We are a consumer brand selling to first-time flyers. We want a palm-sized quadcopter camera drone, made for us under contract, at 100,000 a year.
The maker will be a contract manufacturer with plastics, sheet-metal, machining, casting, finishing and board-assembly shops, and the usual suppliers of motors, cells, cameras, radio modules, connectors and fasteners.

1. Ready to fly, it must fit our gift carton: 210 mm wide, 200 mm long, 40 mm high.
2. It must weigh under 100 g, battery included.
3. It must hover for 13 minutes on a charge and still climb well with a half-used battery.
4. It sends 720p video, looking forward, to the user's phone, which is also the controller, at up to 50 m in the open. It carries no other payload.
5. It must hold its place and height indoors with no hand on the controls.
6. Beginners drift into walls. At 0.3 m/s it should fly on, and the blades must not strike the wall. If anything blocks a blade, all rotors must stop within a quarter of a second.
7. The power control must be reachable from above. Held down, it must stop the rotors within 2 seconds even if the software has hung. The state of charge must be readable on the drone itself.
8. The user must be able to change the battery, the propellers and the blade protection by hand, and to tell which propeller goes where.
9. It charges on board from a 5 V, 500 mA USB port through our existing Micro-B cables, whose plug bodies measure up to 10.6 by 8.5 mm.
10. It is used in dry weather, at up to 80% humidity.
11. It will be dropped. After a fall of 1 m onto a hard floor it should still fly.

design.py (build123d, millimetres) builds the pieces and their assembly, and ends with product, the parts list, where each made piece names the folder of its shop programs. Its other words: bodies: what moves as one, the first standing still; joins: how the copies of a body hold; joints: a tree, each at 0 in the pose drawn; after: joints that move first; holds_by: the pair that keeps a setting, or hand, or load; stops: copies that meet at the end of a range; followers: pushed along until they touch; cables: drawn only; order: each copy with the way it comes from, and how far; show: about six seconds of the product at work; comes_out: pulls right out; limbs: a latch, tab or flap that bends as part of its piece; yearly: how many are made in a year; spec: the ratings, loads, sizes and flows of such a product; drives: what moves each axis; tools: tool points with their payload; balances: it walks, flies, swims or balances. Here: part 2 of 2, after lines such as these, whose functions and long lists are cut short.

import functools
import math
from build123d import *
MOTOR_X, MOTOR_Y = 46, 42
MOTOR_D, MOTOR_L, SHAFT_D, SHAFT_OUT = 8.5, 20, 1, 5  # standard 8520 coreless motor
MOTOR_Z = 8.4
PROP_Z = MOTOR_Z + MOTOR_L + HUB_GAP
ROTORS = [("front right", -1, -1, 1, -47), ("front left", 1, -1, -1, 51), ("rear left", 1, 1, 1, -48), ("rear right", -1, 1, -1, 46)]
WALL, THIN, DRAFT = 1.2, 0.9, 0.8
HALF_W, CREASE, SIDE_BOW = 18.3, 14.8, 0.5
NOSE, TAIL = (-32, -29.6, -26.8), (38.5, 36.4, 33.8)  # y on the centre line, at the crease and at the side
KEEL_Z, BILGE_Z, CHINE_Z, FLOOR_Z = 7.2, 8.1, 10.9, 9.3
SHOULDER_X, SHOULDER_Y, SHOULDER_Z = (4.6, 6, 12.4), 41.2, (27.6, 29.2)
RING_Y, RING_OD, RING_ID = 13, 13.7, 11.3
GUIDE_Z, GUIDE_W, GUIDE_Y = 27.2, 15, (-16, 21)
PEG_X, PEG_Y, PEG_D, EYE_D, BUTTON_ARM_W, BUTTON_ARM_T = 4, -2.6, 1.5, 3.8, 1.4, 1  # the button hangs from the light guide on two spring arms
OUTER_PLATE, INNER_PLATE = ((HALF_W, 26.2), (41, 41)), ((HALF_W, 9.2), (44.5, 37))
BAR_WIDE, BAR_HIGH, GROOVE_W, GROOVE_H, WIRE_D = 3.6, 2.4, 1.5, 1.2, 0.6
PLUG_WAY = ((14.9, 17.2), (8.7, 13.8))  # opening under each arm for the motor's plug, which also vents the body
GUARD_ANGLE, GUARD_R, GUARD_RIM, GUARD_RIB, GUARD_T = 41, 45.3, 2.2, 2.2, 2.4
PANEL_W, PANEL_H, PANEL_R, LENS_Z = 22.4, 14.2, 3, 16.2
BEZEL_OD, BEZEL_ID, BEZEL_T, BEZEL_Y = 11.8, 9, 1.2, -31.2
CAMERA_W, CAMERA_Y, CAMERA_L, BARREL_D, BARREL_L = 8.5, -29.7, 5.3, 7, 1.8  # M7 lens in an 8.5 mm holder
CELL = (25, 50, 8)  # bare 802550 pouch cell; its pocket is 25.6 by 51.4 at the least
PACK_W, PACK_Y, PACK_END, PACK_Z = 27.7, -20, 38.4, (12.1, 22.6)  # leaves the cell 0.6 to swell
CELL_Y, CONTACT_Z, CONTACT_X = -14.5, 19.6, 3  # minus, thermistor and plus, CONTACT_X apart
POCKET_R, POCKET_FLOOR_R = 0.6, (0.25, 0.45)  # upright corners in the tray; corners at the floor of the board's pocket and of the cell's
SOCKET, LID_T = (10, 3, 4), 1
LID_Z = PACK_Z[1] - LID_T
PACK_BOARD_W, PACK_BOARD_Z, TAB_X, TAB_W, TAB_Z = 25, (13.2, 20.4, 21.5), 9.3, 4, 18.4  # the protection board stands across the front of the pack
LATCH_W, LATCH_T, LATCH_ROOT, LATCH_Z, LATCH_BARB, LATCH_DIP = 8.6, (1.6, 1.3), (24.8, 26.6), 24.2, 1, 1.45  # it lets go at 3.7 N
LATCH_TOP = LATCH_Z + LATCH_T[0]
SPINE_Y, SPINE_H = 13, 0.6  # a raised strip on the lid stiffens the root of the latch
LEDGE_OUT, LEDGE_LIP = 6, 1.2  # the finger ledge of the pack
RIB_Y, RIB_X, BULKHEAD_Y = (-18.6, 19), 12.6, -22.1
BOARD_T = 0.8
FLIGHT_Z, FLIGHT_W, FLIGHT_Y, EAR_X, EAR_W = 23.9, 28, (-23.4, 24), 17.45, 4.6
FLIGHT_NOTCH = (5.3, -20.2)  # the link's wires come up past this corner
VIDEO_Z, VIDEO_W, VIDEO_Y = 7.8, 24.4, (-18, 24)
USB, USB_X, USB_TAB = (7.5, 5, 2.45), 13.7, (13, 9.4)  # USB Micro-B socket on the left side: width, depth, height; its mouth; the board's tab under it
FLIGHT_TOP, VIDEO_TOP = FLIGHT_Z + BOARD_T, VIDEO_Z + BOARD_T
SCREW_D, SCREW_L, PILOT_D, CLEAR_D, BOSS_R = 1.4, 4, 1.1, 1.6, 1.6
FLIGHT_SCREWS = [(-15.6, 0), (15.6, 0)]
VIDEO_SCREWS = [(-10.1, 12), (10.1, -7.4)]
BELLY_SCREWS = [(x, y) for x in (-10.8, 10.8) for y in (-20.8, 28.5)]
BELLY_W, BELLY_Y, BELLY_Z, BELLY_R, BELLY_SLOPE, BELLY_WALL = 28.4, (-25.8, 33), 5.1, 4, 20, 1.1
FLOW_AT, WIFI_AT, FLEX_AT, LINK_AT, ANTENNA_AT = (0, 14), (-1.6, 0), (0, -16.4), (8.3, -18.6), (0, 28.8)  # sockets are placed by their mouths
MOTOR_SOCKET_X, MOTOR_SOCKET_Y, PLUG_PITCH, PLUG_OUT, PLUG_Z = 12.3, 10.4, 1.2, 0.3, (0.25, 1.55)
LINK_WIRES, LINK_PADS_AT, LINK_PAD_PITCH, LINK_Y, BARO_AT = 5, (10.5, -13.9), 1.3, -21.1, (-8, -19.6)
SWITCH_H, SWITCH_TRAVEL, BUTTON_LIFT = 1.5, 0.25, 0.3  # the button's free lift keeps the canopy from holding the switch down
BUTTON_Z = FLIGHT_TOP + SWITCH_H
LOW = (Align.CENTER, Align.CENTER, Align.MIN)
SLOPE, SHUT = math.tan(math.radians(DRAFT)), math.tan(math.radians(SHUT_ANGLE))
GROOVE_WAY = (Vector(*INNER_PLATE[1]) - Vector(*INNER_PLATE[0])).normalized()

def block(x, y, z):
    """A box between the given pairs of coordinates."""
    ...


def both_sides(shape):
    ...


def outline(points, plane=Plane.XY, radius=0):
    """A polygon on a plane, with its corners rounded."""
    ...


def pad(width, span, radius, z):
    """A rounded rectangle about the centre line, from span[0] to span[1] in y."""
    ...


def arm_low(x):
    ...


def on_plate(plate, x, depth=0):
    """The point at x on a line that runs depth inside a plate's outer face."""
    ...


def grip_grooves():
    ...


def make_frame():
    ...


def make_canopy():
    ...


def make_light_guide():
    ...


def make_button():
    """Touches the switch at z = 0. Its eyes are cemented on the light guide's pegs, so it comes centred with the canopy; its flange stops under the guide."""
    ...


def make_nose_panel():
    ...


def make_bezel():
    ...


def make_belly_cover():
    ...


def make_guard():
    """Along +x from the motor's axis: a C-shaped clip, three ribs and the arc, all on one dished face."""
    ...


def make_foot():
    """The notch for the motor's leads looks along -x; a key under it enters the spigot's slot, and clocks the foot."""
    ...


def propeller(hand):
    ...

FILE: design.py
def make_propeller_ccw():
    return propeller(1)


def make_propeller_cw():
    return propeller(-1)


# ======== Battery pack

LATCH_RISE_Y, LATCH_CATCH_Y = TAIL[0] + 0.3, TAIL[0] - WALL - 0.35
PACK_BOARD_Y = PACK_Y + SOCKET[1] + BOARD_T  # its back, which bears on the tray's dividing wall


def pack_plan(inset, z):
    return pad(PACK_W - 2 * inset, (PACK_Y + inset, PACK_END - inset), max(1.2 - inset, POCKET_R), z)


def pack_pocket(span, radius):
    """A room in the tray, from span[0] to span[1] in y at the rim, with all its corners rounded."""
    floor = PACK_Z[0] + THIN
    lean = (LID_Z - floor) * SLOPE
    with BuildPart() as part:
        loft([pad(PACK_W - 2 * (THIN + g), (span[0] + g, span[1] - g), POCKET_R - g, z) for g, z in ((lean, floor), (0, LID_Z))], ruled=True)
        fillet(part.edges().group_by(Axis.Z)[0], radius)
    return part.part


@functools.cache
def make_battery_tray():
    lean = (LID_Z - PACK_Z[0]) * SLOPE
    with BuildPart() as part:
        loft([pack_plan(lean, PACK_Z[0]), pack_plan(0, LID_Z)], ruled=True)
        chamfer(part.edges().group_by(Axis.Z)[0], 0.3)
        screen = (PACK_BOARD_Y + lean, PACK_BOARD_Y + lean + THIN)  # a wall between the protection board and the cell, with a notch for each tab
        for span, radius in zip(((PACK_Y + THIN, screen[0]), (screen[1], PACK_END - THIN)), POCKET_FLOOR_R):
            add(pack_pocket(span, radius), mode=Mode.SUBTRACT)
        add(block((-TAB_X, TAB_X), (screen[0] - 0.2, screen[1] + 0.2), (LID_Z - 0.1, LID_Z)), mode=Mode.SUBTRACT)  # the lid seats on the rim alone
        add(both_sides(block((TAB_X - TAB_W / 2 - 0.4, TAB_X + TAB_W / 2 + 0.4), (screen[0] - 0.2, screen[1] + 0.2), (PACK_BOARD_Z[1] - 0.6, LID_Z))), mode=Mode.SUBTRACT)
        back, end, under, stop = PACK_END - 0.7, PACK_END + LEDGE_OUT, LID_Z - WALL, LATCH_TOP - LATCH_T[1] - LATCH_DIP
        # The finger ledge is pinched against the thumb pad; a nail hooks behind its lip, and its rib stops the latch
        extrude(outline([(back, under), (end - 1.3, under), (end - 1.2, under - LEDGE_LIP), (end - 0.1, under - LEDGE_LIP), (end, LID_Z - 0.4), (end - 0.4, LID_Z), (LATCH_RISE_Y + 1, LID_Z),
                         (LATCH_RISE_Y + 1, stop), (LATCH_RISE_Y, stop), (LATCH_RISE_Y, LID_Z), (back, LID_Z)], Plane.YZ), amount=LATCH_W / 2 - 0.1, both=True)
        w = SOCKET[0] / 2 + 0.1
        extrude(outline([(-w, LID_Z - SOCKET[2]), (w, LID_Z - SOCKET[2]), (w + 0.06, LID_Z + 1), (-w - 0.06, LID_Z + 1)], Plane.XZ.offset(-PACK_Y + 1)), amount=2.2, dir=(0, 1, 0), mode=Mode.SUBTRACT)
    return part.part


@functools.cache
def make_battery_lid():
    """Closed all over: the latch stands above it, and tapers toward the thumb pad."""
    w, lid, tip, pad_z, pad_end = LATCH_W / 2, PACK_Z[1], LATCH_TOP - LATCH_T[1], SHOULDER_Z[1], SHOULDER_Y + 0.3
    inner = THIN + 0.12
    with BuildPart() as tongues:  # they locate the lid in the corners of the tray
        for y in ((PACK_Y, PACK_Y + inner + 1.1), (PACK_END - inner - 1.1, PACK_END)):
            add(both_sides(block((8, PACK_W / 2), y, (LID_Z - 1.5, LID_Z))))
        extrude(pack_plan(inner, LID_Z - 2), amount=3, mode=Mode.INTERSECT)
    with BuildPart() as part:
        extrude(pack_plan(0, LID_Z), amount=LID_T)
        chamfer(part.edges().group_by(Axis.Z)[-1], 0.3)
        with BuildSketch(Plane.YZ):
            add(outline([(SPINE_Y, lid - 0.1), (PACK_END - 0.6, lid - 0.1), (PACK_END - 0.6, lid + 0.05), (LATCH_ROOT[1] + 0.4, lid + SPINE_H), (LATCH_ROOT[1], lid + SPINE_H + 0.3),
                         (LATCH_ROOT[1], LATCH_Z - 0.3), (LATCH_ROOT[1] + 0.4, LATCH_Z), (LATCH_RISE_Y + 1.2, tip), (LATCH_RISE_Y + 1.25, pad_z - 1.2), (pad_end, pad_z - 1.15), (pad_end, pad_z),
                         (LATCH_RISE_Y + 0.05, pad_z), (LATCH_RISE_Y, LATCH_TOP), (LATCH_ROOT[0] + 0.8, LATCH_TOP), (LATCH_ROOT[0], LATCH_TOP - 0.8), (LATCH_ROOT[0] - 0.05, lid + SPINE_H),
                         (SPINE_Y + 5, lid + SPINE_H)]))
        extrude(amount=w, both=True)
        add(grip_grooves(), mode=Mode.SUBTRACT)
        extrude(outline([(LATCH_CATCH_Y - 2.8, LATCH_TOP), (LATCH_CATCH_Y, LATCH_TOP), (LATCH_CATCH_Y, LATCH_TOP + LATCH_BARB), (LATCH_CATCH_Y - 0.4, LATCH_TOP + LATCH_BARB)], Plane.YZ),
                amount=2.5, both=True)
        add(tongues.part)
    return part.part


# ======== Boards

def flight_outline():
    with BuildSketch() as sketch:
        add(pad(FLIGHT_W, FLIGHT_Y, 0, 0))
        Rectangle(2 * EAR_X, EAR_W)
        with Locations(FLIGHT_NOTCH):
            Rectangle(20, 10, align=(Align.MIN, Align.MAX), mode=Mode.SUBTRACT)
        fillet(sketch.vertices(), 1)
    return sketch.sketch


def video_outline():
    (y0, y1), x, (tab_x, tab_w) = VIDEO_Y, VIDEO_W / 2, USB_TAB
    return outline([(-x, y0), (x, y0), (x, -tab_w / 2 - 0.2), (tab_x, 0.6 - tab_w / 2), (tab_x, tab_w / 2 - 0.6), (x, tab_w / 2 + 0.2), (x, y1), (-x, y1)], radius=1.2)


def protection_outline():
    """Its y is the pack's z. The cell's tabs fold over its two shoulders."""
    x, neck, (low, shoulder, top) = PACK_BOARD_W / 2, SOCKET[0] / 2 + 0.6, PACK_BOARD_Z
    half = [(x, low), (x, shoulder), (neck + top - shoulder, shoulder), (neck, top)]
    return outline([*half, *[(-u, v) for u, v in half[::-1]]], radius=0.6)


def board(shape, screws):
    with BuildPart() as part:
        extrude(shape, amount=BOARD_T, dir=(0, 0, 1))
        for at in screws:
            with Locations(at):
                Cylinder(CLEAR_D / 2, 3, mode=Mode.SUBTRACT)
    return part.part


def make_flight_board():
    return board(flight_outline(), FLIGHT_SCREWS)


def make_video_board():
    return board(video_outline(), VIDEO_SCREWS)


def make_protection_board():
    return board(protection_outline(), [])


FOAM_W, FOAM_R, BAROMETER_FOAM_T, CAMERA_FOAM_T = 6, 1, 2.5, 1.5


def foam_pad(thickness):
    with BuildPart() as part:
        with BuildSketch():
            RectangleRounded(FOAM_W, FOAM_W, FOAM_R)
        extrude(amount=thickness)
    return part.part


def make_barometer_foam():
    """Open-cell; it is stuck down at its edges only, so that the sensor breathes through it."""
    return foam_pad(BAROMETER_FOAM_T)


def make_camera_foam():
    """Squeezed by a third against the bulkhead: it holds the camera on its shoulder and the nose panel on its hooks."""
    return foam_pad(CAMERA_FOAM_T)


# ======== Bought parts

def turned(points):
    with BuildPart() as part:
        revolve(outline(points, Plane.XZ), Axis.Z)
    return part.part


def sleeve(inner, outer, z0, z1):
    return turned([(inner, z0), (outer, z0), (outer, z1), (inner, z1)])


def make_motor_can():
    """Steel shell with the central tube that carries the magnet and both bearings."""
    r = MOTOR_D / 2
    return turned([(r - 0.4, 0.6), (r, 0.6), (r, MOTOR_L - 0.3), (r - 0.3, MOTOR_L), (1, MOTOR_L), (1, 4.8), (1.3, 4.8), (1.3, MOTOR_L - 0.5), (r - 0.4, MOTOR_L - 0.5)])


def make_motor_magnet():
    return sleeve(1.3, 3.1, 4.8, 17.8)


def make_motor_bearing():
    return sleeve(SHAFT_D / 2 + 0.015, 1, 0, 1.6)


def make_motor_end_cap():
    r = MOTOR_D / 2
    with BuildPart() as part:
        add(turned([(0, 0), (r - 0.3, 0), (r - 0.05, 0.3), (r - 0.05, 0.6), (r - 0.4, 0.6), (r - 0.4, 1.4), (1.4, 1.4), (1.4, 0.9), (0, 0.9)]))
        for side in (-1, 1):  # brushes on their posts
            add(block((side * 2.2, side * 3), (side * 0.7, side * 1.5), (1.4, 2.9)))
            add(block((side * -1, side * 2.4), (side * 0.93, side * 1.05), (2, 2.8)))
    return part.part


def make_motor_shaft():
    end = MOTOR_L + SHAFT_OUT
    return turned([(0, 0.9), (0.3, 0.9), (SHAFT_D / 2, 1.1), (SHAFT_D / 2, end - 0.15), (SHAFT_D / 2 - 0.15, end), (0, end)])


def make_motor_coil():
    """Self-supporting winding on its commutator."""
    return turned([(SHAFT_D / 2, 1.6), (0.9, 1.6), (0.9, 3.4), (3.7, 3.4), (3.7, 18.6), (3.3, 18.6), (3.3, 4.3), (1, 4.3), (1, 4.75), (SHAFT_D / 2, 4.75)])


def make_screw():
    r = SCREW_D / 2
    with BuildPart() as part:
        add(turned([(0, -SCREW_L), (0.15, -SCREW_L), (r, 1.12 - SCREW_L), (r, 0), (1.35, 0), (1.35, 0.67), (0.95, 1.16), (0, 1.16)]))
        with BuildSketch(Plane.XY.offset(0.55)):
            Rectangle(1.4, 0.35)
            Rectangle(0.35, 1.4)
        extrude(amount=1, mode=Mode.SUBTRACT)
    return part.part


def make_camera():
    """Looks along +z; the front of the barrel is at z = 0."""
    with BuildPart() as part:
        add(block((-CAMERA_W / 2, CAMERA_W / 2), (-CAMERA_W / 2, CAMERA_W / 2), (-CAMERA_L, -BARREL_L)))
        add(sleeve(0, BARREL_D / 2, -BARREL_L, 0))
    return part.part


def make_camera_lens():
    with BuildPart() as part:
        with BuildSketch(Plane.XZ):
            with BuildLine():
                Polyline((0, 0.9), (0, 0), (1.5, 0), (1.5, 0.4))
                TangentArc((0, 0.9), (1.5, 0.4), tangent=(1, 0))
            make_face()
        revolve(axis=Axis.Z)
    return part.part


def make_cell():
    with BuildPart() as part:
        Box(*CELL, align=(Align.CENTER, Align.MIN, Align.MIN))
        fillet(part.edges().filter_by(Axis.Y), 1.5)
    return part.part


def blades(length):
    return [block((x - 0.3, x + 0.3), (-1, length), (-1.1, 1.1)) for x in (-CONTACT_X, 0, CONTACT_X)]


def make_battery_socket():
    """Its mouth is at the origin and looks along -y."""
    w, length, h = SOCKET
    with BuildPart() as part:
        add([block((-w / 2, w / 2), (0, length), (-h / 2, h / 2)), block((-w / 2 - 1.2, w / 2 + 1.2), (1, 1.95), (-h / 2, h / 2))])
        add(blades(length - 0.3), mode=Mode.SUBTRACT)
    return part.part


def make_battery_plug():
    """Hangs under the flight board; drawn about the mouth of the battery's socket."""
    with BuildPart() as part:
        add(block((-SOCKET[0] / 2, SOCKET[0] / 2), (BULKHEAD_Y + 0.2 - PACK_Y, -0.25), (-2, FLIGHT_Z - CONTACT_Z)))
        add(blades(SOCKET[1] - 0.5))
    return part.part


MOTOR_JACK, LINK_JACK = (4.2, 4.5, 1.4), (7.8, 4.5, 1.4)  # Pico-EZmate 78171, 2 and 5 ways, mated from above: width, depth, height


def plug_body(size, grip):
    """What is pressed down into a socket, with the rib that keys it and the neck for its wires."""
    w, depth, _ = size
    return [block((-w / 2 + 0.4 - grip, w / 2 - 0.4 + grip), (0.4 - grip, depth - 0.7 + grip), PLUG_Z), block((0.3, 0.9), (1, depth - 0.35), PLUG_Z),
            block((-w / 2 + 1.1, w / 2 - 1.1), (-PLUG_OUT, 1), (PLUG_Z[0] + 0.3, PLUG_Z[1]))]


def socket(size):
    """Stands on z = 0; the wires leave it at y = 0, along -y."""
    with BuildPart() as part:
        Box(*size, align=(Align.CENTER, Align.MIN, Align.MIN))
        add(plug_body(size, 0), mode=Mode.SUBTRACT)
    return part.part


def plug(size):
    with BuildPart() as part:
        add(plug_body(size, 0.02))
    return part.part


def make_usb_socket():
    """Stands on z = 0 with its mouth at y = 0, looking along -y; the mouth is the standard's 6.9 by 1.85."""
    w, depth, h = USB
    shell = lambda t: [(t - w / 2, h - t), (w / 2 - t, h - t), (w / 2 - t, 0.9 + t / 2), (w / 2 - 0.9 - t / 2, t), (0.9 + t / 2 - w / 2, t), (t - w / 2, 0.9 + t / 2)]
    with BuildPart() as part:
        extrude(outline(shell(0), Plane.XZ), amount=depth, dir=(0, 1, 0))
        extrude(outline(shell(0.3), Plane.XZ), amount=3.5, dir=(0, 1, 0), mode=Mode.SUBTRACT)
        add(block((-2.5, 2.5), (0.8, 3.5), (h - 1.2, h - 0.6)))
    return part.part


def make_switch():
    with BuildPart() as part:
        Box(5.2, 5.2, 0.9, align=LOW)
        add(sleeve(0, 1.55, 0.6 - SWITCH_TRAVEL, 1), mode=Mode.SUBTRACT)
    return part.part


def make_switch_stem():
    return sleeve(0, 1.5, 0.6, SWITCH_H)


def make_wifi_module():
    with BuildPart() as part:
        Box(15.4, 15.4, 0.8, align=LOW)
        add(block((-7, 7), (-7, 3.4), (0.8, 2.4)))
        with Locations((4.5, 5.6, 0.8)):  # antenna socket with its plug
            Cylinder(1.1, 1.6, align=LOW)
    return part.part


def make_flex_socket():
    with BuildPart() as part:
        Box(17.5, 4.4, 1.1, align=(Align.CENTER, Align.MIN, Align.MIN))
    return part.part


def make_flow_sensor():
    with BuildPart() as part:
        add([block((-3, 3), (-3, 3), (-1.4, 0)), sleeve(0, 2, -2.6, -1.4)])
    return part.part


def make_antenna():
    with BuildPart() as part:
        Box(15, 4.6, 0.2, align=LOW)
        with Locations((-5, 0, 0.2)):  # solder joint of the coaxial lead
            Box(2, 2, 1.2, align=LOW)
    return part.part


# ======== Places

AXES = [(sx * MOTOR_X, sy * MOTOR_Y) for _, sx, sy, _, _ in ROTORS]
MOTORS = [Pos(x, y, MOTOR_Z) for x, y in AXES]
PROPS = [Location((x, y, PROP_Z), (0, 0, rotor[4])) for (x, y), rotor in zip(AXES, ROTORS)]
heading = lambda sx, sy, angle: math.degrees(math.atan2(sy * math.sin(angle), sx * math.cos(angle)))
GUARDS = [Location((x, y, 0), (0, 0, heading(sx, sy, math.radians(GUARD_ANGLE)))) for (x, y), (_, sx, sy, _, _) in zip(AXES, ROTORS)]
SLOT = Vector(MOTOR_X, MOTOR_Y) - Vector(*on_plate(INNER_PLATE, MOTOR_X - 1.7, BAR_WIDE / 2))  # from the spigot's slot to its axis
FEET = [Location((x, y, 0), (0, 0, heading(sx, sy, math.atan2(SLOT.Y, SLOT.X)))) for (x, y), (_, sx, sy, _, _) in zip(AXES, ROTORS)]
JACKS = [Location((sx * MOTOR_SOCKET_X, sy * MOTOR_SOCKET_Y, FLIGHT_TOP), (0, 0, 90 * sx)) for _, sx, sy, _, _ in ROTORS]
SCREWS = [*[Pos(x, y, FLIGHT_TOP) for x, y in FLIGHT_SCREWS], *[Location((x, y, VIDEO_Z), (180, 0, 0)) for x, y in VIDEO_SCREWS],
          *[Location((x, y, BILGE_Z - BELLY_WALL), (180, 0, 0)) for x, y in BELLY_SCREWS]]

if __name__ == "__main__":
    can, magnet, bearing, cap, shaft, coil = make_motor_can(), make_motor_magnet(), make_motor_bearing(), make_motor_end_cap(), make_motor_shaft(), make_motor_coil()
    guard, foot, screw, motor_socket, motor_plug = make_guard(), make_foot(), make_screw(), socket(MOTOR_JACK), plug(MOTOR_JACK)
    assembly = Compound(children=[
        Location() * make_frame(),  # Frame-1
        Location() * make_canopy(),  # Canopy-1
        Location() * make_light_guide(),  # Light guide-1
        Pos(0, RING_Y, BUTTON_Z) * make_button(),  # Button-1
        Location() * make_nose_panel(),  # Nose panel-1
        Location((0, BEZEL_Y, LENS_Z), (90, 0, 0)) * make_bezel(),  # Bezel-1
        Location((0, CAMERA_Y, LENS_Z), (90, 0, 0)) * make_camera(),  # Camera-1
        Location((0, CAMERA_Y, LENS_Z), (90, 0, 0)) * make_camera_lens(),  # Camera lens-1
        Location((0, CAMERA_Y + CAMERA_L, LENS_Z), (-90, 0, 0)) * make_camera_foam(),  # Camera foam-1
        Location() * make_belly_cover(),  # Belly cover-1
        *[place * guard for place in GUARDS],  # Guard
        *[place * foot for place in FEET],  # Foot
        *[place * make_propeller_ccw() for place in PROPS[0::2]],  # Propeller CCW
        *[place * make_propeller_cw() for place in PROPS[1::2]],  # Propeller CW
        *[place * can for place in MOTORS],  # Motor can
        *[place * magnet for place in MOTORS],  # Motor magnet
        *[place * Pos(0, 0, z) * bearing for place in MOTORS for z in (4.8, MOTOR_L - 1.6)],  # Motor bearing
        *[place * cap for place in MOTORS],  # Motor end cap
        *[place * shaft for place in MOTORS],  # Motor shaft
        *[place * coil for place in MOTORS],  # Motor coil
        Location() * make_battery_tray(),  # Battery tray-1
        Location() * make_battery_lid(),  # Battery lid-1
        Pos(0, CELL_Y, PACK_Z[0] + THIN) * make_cell(),  # Cell-1
        Location((0, PACK_BOARD_Y, 0), (90, 0, 0)) * make_protection_board(),  # Protection board-1
        Pos(0, PACK_Y, CONTACT_Z) * make_battery_socket(),  # Battery socket-1
        Pos(0, PACK_Y, CONTACT_Z) * make_battery_plug(),  # Battery plug-1
        Pos(0, 0, FLIGHT_Z) * make_flight_board(),  # Flight board-1
        Pos(*BARO_AT, FLIGHT_TOP) * make_barometer_foam(),  # Barometer foam-1
        Pos(0, RING_Y, FLIGHT_TOP) * make_switch(),  # Switch-1
        Pos(0, RING_Y, FLIGHT_TOP) * make_switch_stem(),  # Switch stem-1
        *[place * motor_socket for place in JACKS],  # Motor socket
        *[place * motor_plug for place in JACKS],  # Motor plug
        Pos(0, 0, VIDEO_Z) * make_video_board(),  # Video board-1
        Pos(*WIFI_AT, VIDEO_TOP) * make_wifi_module(),  # Wi-Fi module-1
        Location((*FLEX_AT, VIDEO_Z), (0, 180, 0)) * make_flex_socket(),  # Flex socket-1
        Location((USB_X, 0, VIDEO_TOP), (0, 0, 90)) * make_usb_socket(),  # USB socket-1
        Pos(*LINK_AT, FLIGHT_TOP) * socket(LINK_JACK),  # Link socket-1
        Pos(*LINK_AT, FLIGHT_TOP) * plug(LINK_JACK),  # Link plug-1
        Pos(*FLOW_AT, VIDEO_Z) * make_flow_sensor(),  # Flow sensor-1
        Pos(*ANTENNA_AT, BELLY_Z + BELLY_WALL) * make_antenna(),  # Antenna-1
        *[place * screw for place in SCREWS],  # Screw
    ])

MOTOR = "coreless DC motor 8520, 3.7 V, 33000 rpm, 0.5 ohm winding, 1.4 A continuous, 2 A peak, 1 mm shaft"
SWITCH = "tactile switch SKQG 5.2 x 5.2 x 1.5, 3.4 N"
CAMERA = "camera module 720p with M7 lens and 24-way flex, 2.8 V"
NAMES = [rotor[0] + " rotor" for rotor in ROTORS]
PROP_COPIES = ["Propeller CCW-1", "Propeller CW-1", "Propeller CCW-2", "Propeller CW-2"]
FOUR = range(1, 5)
UP, DOWN, FORE, AFT = [0, 0, 1], [0, 0, -1], [0, -1, 0], [0, 1, 0]
LATCH_HINGE = [0, LATCH_ROOT[1] + 0.4, LATCH_Z + LATCH_T[0] / 2]
LATCH_SWING = round(math.degrees(math.asin(LATCH_DIP / (LATCH_RISE_Y + 1 - LATCH_HINGE[1]))), 1)
BUTTON_HINGE = [0, PEG_Y + EYE_D / 2 + 0.1, GUIDE_Z - BUTTON_LIFT - THIN + BUTTON_ARM_T / 2]
BUTTON_SWING = round(math.degrees(math.asin(SWITCH_TRAVEL / (RING_Y + 0.9 - BUTTON_HINGE[1]))), 1)
BEND_R = 3 * WIRE_D


def lead(d, colour, *points, body="frame"):
    return {"d": d, "finish": colour + " plastic", "through": [[body, [round(v, 2) for v in at], [round(v, 3) for v in way]] for at, way in points]}


def motor_lead(sx, sy, pole, colour):
    """From the end cap round a loop in the foot, along the groove, up beside the battery in a fold of 12 mm spare, and into the plug."""
    way, up = GROOVE_WAY, Vector(UP)
    depth = BAR_WIDE / 2 + pole * WIRE_D / 2
    groove = lambda x: Vector(*on_plate(INNER_PLATE, x, depth), arm_low(x) + GROOVE_H / 2)
    start = Vector(*on_plate(INNER_PLATE, HALF_W, depth))
    middle = start + way * (Vector(MOTOR_X, MOTOR_Y) - start).dot(way)
    inward = (groove(20) - groove(40)).normalized()
    y, top = MOTOR_SOCKET_Y + pole * PLUG_PITCH / 2, FLIGHT_TOP + sum(PLUG_Z) / 2
    wall, x, aft = groove(17.6), 15.9 - pole * 0.4, Vector(AFT)
    fold = [(0, 15.6, up), (0, 17, up), (1, 17 + BEND_R, aft), (2, 17, -up), (2, 16.2, -up), (3, 16.2 - BEND_R, aft), (4, 16.2, up), (4, 18.6, up), (2.4, 21.4, -aft)]
    points = [(middle + way * 1.7 + up * MOTOR_Z, -up), (middle + way * 1.7 + up * 6.3, -up), (middle - way * 0.3 + up * 4.3, -way),
              (middle - way * 1.6 + up * 4.8, (-way * 0.77 + up * 0.64)), (middle - way * 5.2 + up * 7.85, (-way * 0.77 + up * 0.64)), (groove(39.4), inward), (groove(30), inward), (wall, inward),
              *[(Vector(x, PLUG_WAY[1][0] + 0.7 + k * BEND_R, z), t) for k, z, t in fold],
              (Vector(x, y, top - BEND_R), up), (Vector(MOTOR_SOCKET_X + PLUG_OUT, y, top), Vector(-1, 0, 0))]
    return lead(WIRE_D, colour, *[((sx * p.X, sy * p.Y, p.Z), (sx * t.X, sy * t.Y, t.Z)) for p, t in points])


def link_lead(k, colour):
    """From its hole in the video board round a bow of spare wire, up in front of the pack and into the plug on the flight board."""
    step, low, top = k - (LINK_WIRES - 1) / 2, VIDEO_TOP + BEND_R, FLIGHT_TOP + sum(PLUG_Z) / 2
    pad_x, pad_y, bow_x, x = LINK_PADS_AT[0], LINK_PADS_AT[1] - step * LINK_PAD_PITCH, 3.4 + step * 0.8, LINK_AT[0] + step * PLUG_PITCH
    return lead(WIRE_D, colour, ((pad_x, pad_y, VIDEO_TOP), UP), ((pad_x - BEND_R, pad_y, low), [-1, 0, 0]), ((bow_x + 2.4, pad_y, low), [-1, 0, 0]), ((bow_x, LINK_Y + BEND_R, low), FORE),
                ((bow_x, LINK_Y, low + BEND_R), UP), ((x, LINK_Y, CONTACT_Z - 2), UP), ((x, LINK_Y, top - BEND_R), UP), ((x, LINK_AT[1] - PLUG_OUT, top), AFT))


def cell_tab(x):
    """Out of the pouch, through the wall's notch, over the protection board's shoulder and down onto its pad; TAB_W wide, and only its thickness is drawn."""
    over, face = PACK_BOARD_Z[1] + 0.3, PACK_BOARD_Y - BOARD_T
    return {**lead(0.15, "grey", ((x, CELL_Y, over - 0.5), FORE), ((x, face + 0.2, over), FORE), ((x, face - 0.4, over - 0.6), DOWN), ((x, face - 0.1, TAB_Z), DOWN), body="pack"), "finish": "nickel"}


def motor_parts(k):
    return [f"Motor {part}-{k}" for part in ("can", "magnet", "end cap", "shaft", "coil")] + [f"Motor bearing-{2 * k - 1}", f"Motor bearing-{2 * k}"]


def put(copies, way, travel):
    return {"put": copies, "from": way, "travel": travel}


product = {
    "name": "Camera quadcopter",
    "yearly": 100000,
    "balances": True,
    "pieces": {
        "Frame": {"folder": "frame", "material": "PC-ABS", "finish": "#2e3033 plastic"},
        "Canopy": {"folder": "canopy", "material": "ABS", "finish": "#fafafa plastic"},
        "Light guide": {"folder": "light_guide", "material": "SAN", "finish": "#b4b6b9 plastic"},
        "Button": {"folder": "button", "material": "ABS", "finish": "#fafafa plastic"},
        "Nose panel": {"folder": "nose_panel", "material": "ABS", "finish": "#171717 plastic"},
        "Bezel": {"folder": "bezel", "material": "ABS", "finish": "chrome"},
        "Belly cover": {"folder": "belly_cover", "material": "ABS", "finish": "#2e3033 plastic"},
        "Guard": {"folder": "guard", "material": "PC", "finish": "#161616 plastic"},
        "Foot": {"folder": "foot", "material": "TPE", "finish": "#242426 plastic"},
        "Propeller CCW": {"folder": "propeller_ccw", "material": "PA12", "finish": "#303032 plastic"},
        "Propeller CW": {"folder": "propeller_cw", "material": "PA12", "finish": "#303032 plastic"},
        "Battery tray": {"folder": "battery_tray", "material": "ABS", "finish": "#2e3033 plastic"},
        "Battery lid": {"folder": "battery_lid", "material": "ABS", "finish": "#2e3033 plastic"},
        "Flight board": {"folder": "flight_board", "material": "FR4", "finish": "green"},
        "Video board": {"folder": "video_board", "material": "FR4", "finish": "green"},
        "Protection board": {"folder": "protection_board", "material": "FR4", "finish": "green"},
        "Barometer foam": {"folder": "barometer_foam", "material": "foam", "finish": "dark grey foam"},
        "Camera foam": {"folder": "camera_foam", "material": "foam", "finish": "dark grey foam"},
        "Motor can": {"bought": MOTOR, "material": "steel", "finish": "chrome", "grams": 1.9},
        "Motor magnet": {"bought": MOTOR, "material": "steel", "finish": "steel", "grams": 2.0},
        "Motor bearing": {"bought": MOTOR, "material": "sintered bronze", "finish": "bronze", "grams": 0.03},
        "Motor end cap": {"bought": MOTOR, "material": "PA6", "finish": "black plastic", "grams": 0.15},
        "Motor shaft": {"bought": MOTOR, "material": "steel", "finish": "steel", "grams": 0.15},
        "Motor coil": {"bought": MOTOR, "material": "copper", "finish": "copper", "grams": 0.75},
        "Camera": {"bought": CAMERA, "finish": "black plastic", "grams": 0.8},
        "Camera lens": {"bought": CAMERA, "material": "acrylic", "finish": "clear", "grams": 0.02},
        "Cell": {"bought": "lithium-polymer cell 802550, 3.7 V 1000 mAh 20C, with a PTC fuse on its tab", "finish": "aluminium", "grams": 21},
        "Battery socket": {"bought": "blade battery socket for boards, 3 poles, 10 A", "finish": "black plastic", "grams": 0.3},
        "Battery plug": {"bought": "blade battery plug for boards, 3 poles, 10 A", "finish": "black plastic", "grams": 0.3},
        "Switch": {"bought": SWITCH, "finish": "steel", "grams": 0.06},
        "Switch stem": {"bought": SWITCH, "finish": "black plastic", "grams": 0.01},
        "Motor socket": {"bought": "wire-to-board socket 1.2 mm, 2 poles, mated from above, 2.5 A", "finish": "ivory plastic", "grams": 0.05},
        "Motor plug": {"bought": "crimp plug 1.2 mm, 2 poles, 2.5 A", "finish": "white plastic", "grams": 0.03},
        "Link socket": {"bought": "wire-to-board socket 1.2 mm, 5 poles, mated from above, 2 A", "finish": "ivory plastic", "grams": 0.1},
        "Link plug": {"bought": "crimp plug 1.2 mm, 5 poles, 2 A", "finish": "white plastic", "grams": 0.05},
        "USB socket": {"bought": "USB Micro-B socket for boards, 5 V", "finish": "steel", "grams": 0.25},
        "Flex socket": {"bought": "FPC connector 0.5 mm, 24 poles", "finish": "ivory plastic", "grams": 0.12},
        "Wi-Fi module": {"bought": "Wi-Fi module ESP32-S3-MINI-1U, 3.3 V", "finish": "steel", "grams": 1.3},
        "Flow sensor": {"bought": "optical-flow sensor module with lens, 3.3 V", "finish": "black plastic", "grams": 0.2},
        "Antenna": {"bought": "self-adhesive foil antenna 2.4 GHz with coaxial lead", "finish": "black plastic", "grams": 0.2},
        "Screw": {"bought": f"TAPPING {SCREW_D}x{SCREW_L}"},
    },
    "bodies": {"frame": ["Frame-1"], **{name: [f"Motor shaft-{k}", f"Motor coil-{k}", prop] for k, name, prop in zip(FOUR, NAMES, PROP_COPIES)},
               "stem": ["Switch stem-1"], "pack": ["Battery tray-1", "Battery lid-1", "Cell-1", "Protection board-1", "Battery socket-1"]},

    "joins": [
        ["Canopy-1", "Frame-1", "snap"], ["Light guide-1", "Canopy-1", "glue"], ["Button-1", "Light guide-1", "glue"],
        ["Nose panel-1", "Frame-1", "snap"], ["Bezel-1", "Nose panel-1", "glue"], ["Camera-1", "Nose panel-1", "press"], ["Camera foam-1", "Camera-1", "glue"],
        ["Battery lid-1", "Battery tray-1", "weld"],  # ultrasonic; the ridge that melts away is left off
        ["Cell-1", "Battery tray-1", "glue"],  # double-sided tape, as under the foams and the antenna
        *[[copy, "Flight board-1", "solder"] for copy in ["Battery plug-1", "Switch-1", "Link socket-1"] + [f"Motor socket-{k}" for k in FOUR]],
        *[[copy, "Video board-1", "solder"] for copy in ("Wi-Fi module-1", "Flex socket-1", "USB socket-1", "Flow sensor-1")],
        ["Battery socket-1", "Protection board-1", "solder"],
        ["Barometer foam-1", "Flight board-1", "glue"], ["Antenna-1", "Belly cover-1", "glue"],
        ["Link plug-1", "Link socket-1", "press"],  # the plugs hold by their contacts and friction locks
        *[[f"Motor plug-{k}", f"Motor socket-{k}", "press"] for k in FOUR],
        *[[f"Motor can-{k}", "Frame-1", "press"] for k in FOUR],
        *[[f"Foot-{k}", "Frame-1", "press"] for k in FOUR],
        *[[f"Guard-{k}", "Frame-1", "snap"] for k in FOUR],
        *[[prop, f"Motor shaft-{k}", "press"] for k, prop in zip(FOUR, PROP_COPIES)],  # the nylon is conditioned to the moisture of room air before it is pressed on
    ],
    "joints": [
        *[{"name": name, "type": "hinge", "on": "frame", "moves": name, "at": [x, y, PROP_Z], "axis": UP} for name, (x, y) in zip(NAMES, AXES)],
        {"name": "switch", "type": "slide", "on": "frame", "moves": "stem", "at": [0, RING_Y, FLIGHT_TOP], "axis": DOWN, "range": [0, SWITCH_TRAVEL]},
        {"name": "battery", "type": "slide", "on": "frame", "moves": "pack", "at": [0, 0, CONTACT_Z], "axis": AFT, "range": [0, 60], "comes_out": True,
         "after": {"latch": LATCH_SWING}, "holds_by": ["latch", "Frame-1"]},
    ],
    "limbs": [{"name": "latch", "of": "Battery lid-1", "box": [[-LATCH_W / 2 - 0.05, LATCH_HINGE[1], LATCH_Z - 0.1], [LATCH_W / 2 + 0.05, SHOULDER_Y + 1, SHOULDER_Z[1] + 0.1]],
               "at": LATCH_HINGE, "axis": [-1, 0, 0], "range": [0, LATCH_SWING]},
              {"name": "power button", "of": "Button-1", "box": [[-RING_OD / 2, BUTTON_HINGE[1] - RING_Y, -1], [RING_OD / 2, RING_OD / 2, 5]], "at": BUTTON_HINGE, "axis": [-1, 0, 0], "range": [0, BUTTON_SWING]}],
    "followers": [{"joint": "switch", "between": ["Switch stem-1", "power button"], "toward": -1}],
    "stops": [{"joint": "switch", "at": SWITCH_TRAVEL, "between": ["Switch stem-1", "Switch-1"]},
              {"joint": "battery", "at": 0, "between": ["Battery tray-1", "Frame-1"]}, {"joint": "latch", "at": LATCH_SWING, "between": ["latch", "Battery tray-1"]}],
    # Direct drive. The motor gives 1.06 mN m an ampere beyond its idle 0.1 A: 1.37 mN m at its continuous 1.4 A (1 W in the winding), and 2 mN m at the 2 A cap.
    # Its propeller lifts 0.2 N at 15,000 rpm and 1.15 mN m. In hover the rear pair, which carries more, gives 1.28 mN m.
    # Behind 0.06 ohm in the pack and 0.11 in each stage, full throttle is 19,000 rpm and 1.52 times the weight at 3.7 V; on a full cell the cap holds it to 19,800 rpm and 1.65 times.
    "drives": [{"joint": name, "by": [f"Motor can-{k}", f"Motor shaft-{k}"], "rated": 0.00137, "peak": 0.002, "speed": 19800 * 6, "brake": False} for k, name in zip(FOUR, NAMES)],
    "tools": [{"on": "Camera-1", "at": [0, CAMERA_Y, LENS_Z], "payload_kg": 0}],  # it carries nothing but its own camera
    # Rails: VBAT 3.7 V, 4.1 A in hover and 8.7 A at most, from the cell through its fuse, the protection board (13 A cut-off) and the blade connector to the flight board's planes;
    #   VSW, the same behind the power switch; 3 V, 40 mA, from the flight board's regulator; on the video board 3.3 V, 0.5 A, from a regulator behind a boost converter,
    #   which holds 3.96 V from 2 V in (a nearly flat cell leaves 2.7 V at full throttle), and from that 2.8 V and 1.5 V for the camera.
    # Charging: 5 V from the USB socket through the link to the flight board's charger, 0.5 A, which reads the pack's thermistor on the middle blade.
    # Motors: each on its own bridge of four MOSFETs (5 A, 30 milliohm) with a 30 milliohm shunt, by two AWG 28 leads and a 1.2 mm plug. No holding brakes or encoders.
    #   All four plugs have the same pin-out: what is plus in flight (white or red) on pin 1, and minus (black or blue) on pin 2.
    #   The controller reads each shunt in every PWM period and caps the current at 2 A; a motor that stays at the cap below half duty for 0.1 s is blocked, and all four stop:
    #   its bridge opens, and the other three motors are driven backward at the cap, in pulses with the whole bridge open between them, until they generate no more voltage.
    # Inertial sensor and barometer: on the flight board's I2C bus. Camera: by its flex to the video board. Flow sensor: on the video board's SPI bus.
    # Link: VSW behind a 1.5 A fuse, ground, the two serial lines and the USB socket's 5 V. Antenna: coaxial lead from the Wi-Fi module.
    # Stop: held for 0.5 s, the button makes a timer chip open the power switch, whatever the firmware does; the gates lose their drive, and pull-downs hold all eight low-side MOSFETs off.
    "cables": [
        *[motor_lead(sx, sy, pole, colour) for _, sx, sy, hand, _ in ROTORS for pole, colour in zip((-sx * sy, sx * sy), ("white", "black") if hand > 0 else ("red", "blue"))],
        *[link_lead(k, colour) for k, colour in enumerate(("red", "black", "yellow", "green", "orange"))],
        cell_tab(TAB_X), cell_tab(-TAB_X),
        # The camera's flex has a fold of 5 mm spare, and is plugged in under the video board. It is 12.5 wide; only its thickness is drawn
        lead(0.15, "orange", ((0, CAMERA_Y + CAMERA_L - 0.2, LENS_Z - CAMERA_W / 2), DOWN), ((0, -23.9, 9.8), DOWN), ((0, -23.9, 7.8), DOWN), ((0, -22.8, 6.7), AFT), ((0, -21.7, 7.8), UP),
             ((0, -21.7, 8.4), UP), ((0, -20.6, 9.5), AFT), ((0, -19.5, 8.4), DOWN), ((0, -18.4, VIDEO_Z - 0.55), AFT), ((*FLEX_AT, VIDEO_Z - 0.55), AFT)),
        # The antenna's lead lies in a loop, so that the belly cover can be laid aside
        lead(0.8, "grey", ((WIFI_AT[0] + 4.5, WIFI_AT[1] + 6.7, VIDEO_TOP + 1.8), AFT), ((WIFI_AT[0] + 4.5, 27, 10.8), AFT), ((1, 30.5, 10.9), [-1, 0, 0]),
             ((-4.5, 30.5, 10.5), [-1, 0, -0.1]), ((-7.5, 27.8, 9.9), [0, -1, -0.15]), ((-4.5, 24.9, 9.3), [1, 0, -0.1]), ((3.5, 24.9, 8.3), [1, 0, -0.1]),
             ((6.5, 27.6, 7.7), [0, 1, -0.1]), ((3.5, 30.3, 7.3), [-1, 0, -0.05]), ((ANTENNA_AT[0] - 4, ANTENNA_AT[1], BELLY_Z + BELLY_WALL + 0.8), [-1, 0, 0])),
    ],
    "order": [
        {"put": ["Frame-1"]},
        *[put(motor_parts(k), UP, 30) for k in FOUR],
        put([f"Foot-{k}" for k in FOUR], DOWN, 10),
        {"group": "nose", "steps": [{"put": ["Nose panel-1"]}, put(["Bezel-1"], FORE, 8), put(["Camera-1", "Camera lens-1"], AFT, 12), put(["Camera foam-1"], AFT, 8)]},
        put(["@nose"], FORE, 20),
        # The video board rises with the link's wires and the antenna's lead on it; the link's plug is laid over the nose until the flight board is in.
        {"group": "video", "steps": [{"put": ["Video board-1"]}, put(["Wi-Fi module-1", "USB socket-1"], UP, 8), put(["Flex socket-1", "Flow sensor-1"], DOWN, 8)]},
        put(["@video"], DOWN, 20),
        put(["Screw-3", "Screw-4"], DOWN, 15),
        # The camera's flex is then pushed into its socket, which lies open in the hatch.
        {"group": "belly", "steps": [{"put": ["Belly cover-1"]}, put(["Antenna-1"], UP, 8)]},
        put(["@belly"], DOWN, 15),
        put([f"Screw-{k}" for k in range(5, 9)], DOWN, 15),
        {"group": "flight", "steps": [{"put": ["Flight board-1"]}, put([f"Motor socket-{k}" for k in FOUR] + ["Link socket-1"], UP, 8), put(["Switch-1", "Switch stem-1"], UP, 8),
                                      put(["Battery plug-1"], DOWN, 8), put(["Barometer foam-1"], UP, 8)]},
        put(["@flight"], UP, 20),
        put(["Screw-1", "Screw-2"], UP, 15),
        put([f"Motor plug-{k}" for k in FOUR] + ["Link plug-1"], UP, 4),
        {"group": "top", "steps": [{"put": ["Canopy-1"]}, put(["Light guide-1"], DOWN, 15), put(["Button-1"], DOWN, 15)]},
        put(["@top"], UP, 20),
        *[put([f"Guard-{k}"], [sx * math.cos(math.radians(GUARD_ANGLE)), sy * math.sin(math.radians(GUARD_ANGLE)), 0], 20) for k, (_, sx, sy, _, _) in zip(FOUR, ROTORS)],
        put(PROP_COPIES, UP, 12),
        # The cell's tabs are soldered to the protection board on the bench, and the two go into the tray together, one on each side of its wall.
        {"group": "contacts", "steps": [{"put": ["Protection board-1"]}, put(["Battery socket-1"], FORE, 8)]},
        {"group": "battery pack", "steps": [{"put": ["Battery tray-1"]}, put(["Cell-1", "@contacts"], UP, 15), put(["Battery lid-1"], UP, 10)]},
        put(["@battery pack"], AFT, 70),  # the barb's ramp dips the latch under the tail wall
    ],
    "show": [
        {"move": {"power button": BUTTON_SWING}, "seconds": 0.4},
        {"move": {"power button": 0}, "light": True, "seconds": 0.4},
        {"move": {name: 720 * rotor[3] for name, rotor in zip(NAMES, ROTORS)}, "seconds": 1.6},
        {"move": {name: 5040 * rotor[3] for name, rotor in zip(NAMES, ROTORS)}, "seconds": 3.6, "steady": True},
    ],
    "spec": {"size": [183, 173, 36], "grams": 83, "volts": 3.7, "run_hours": 0.22},
}
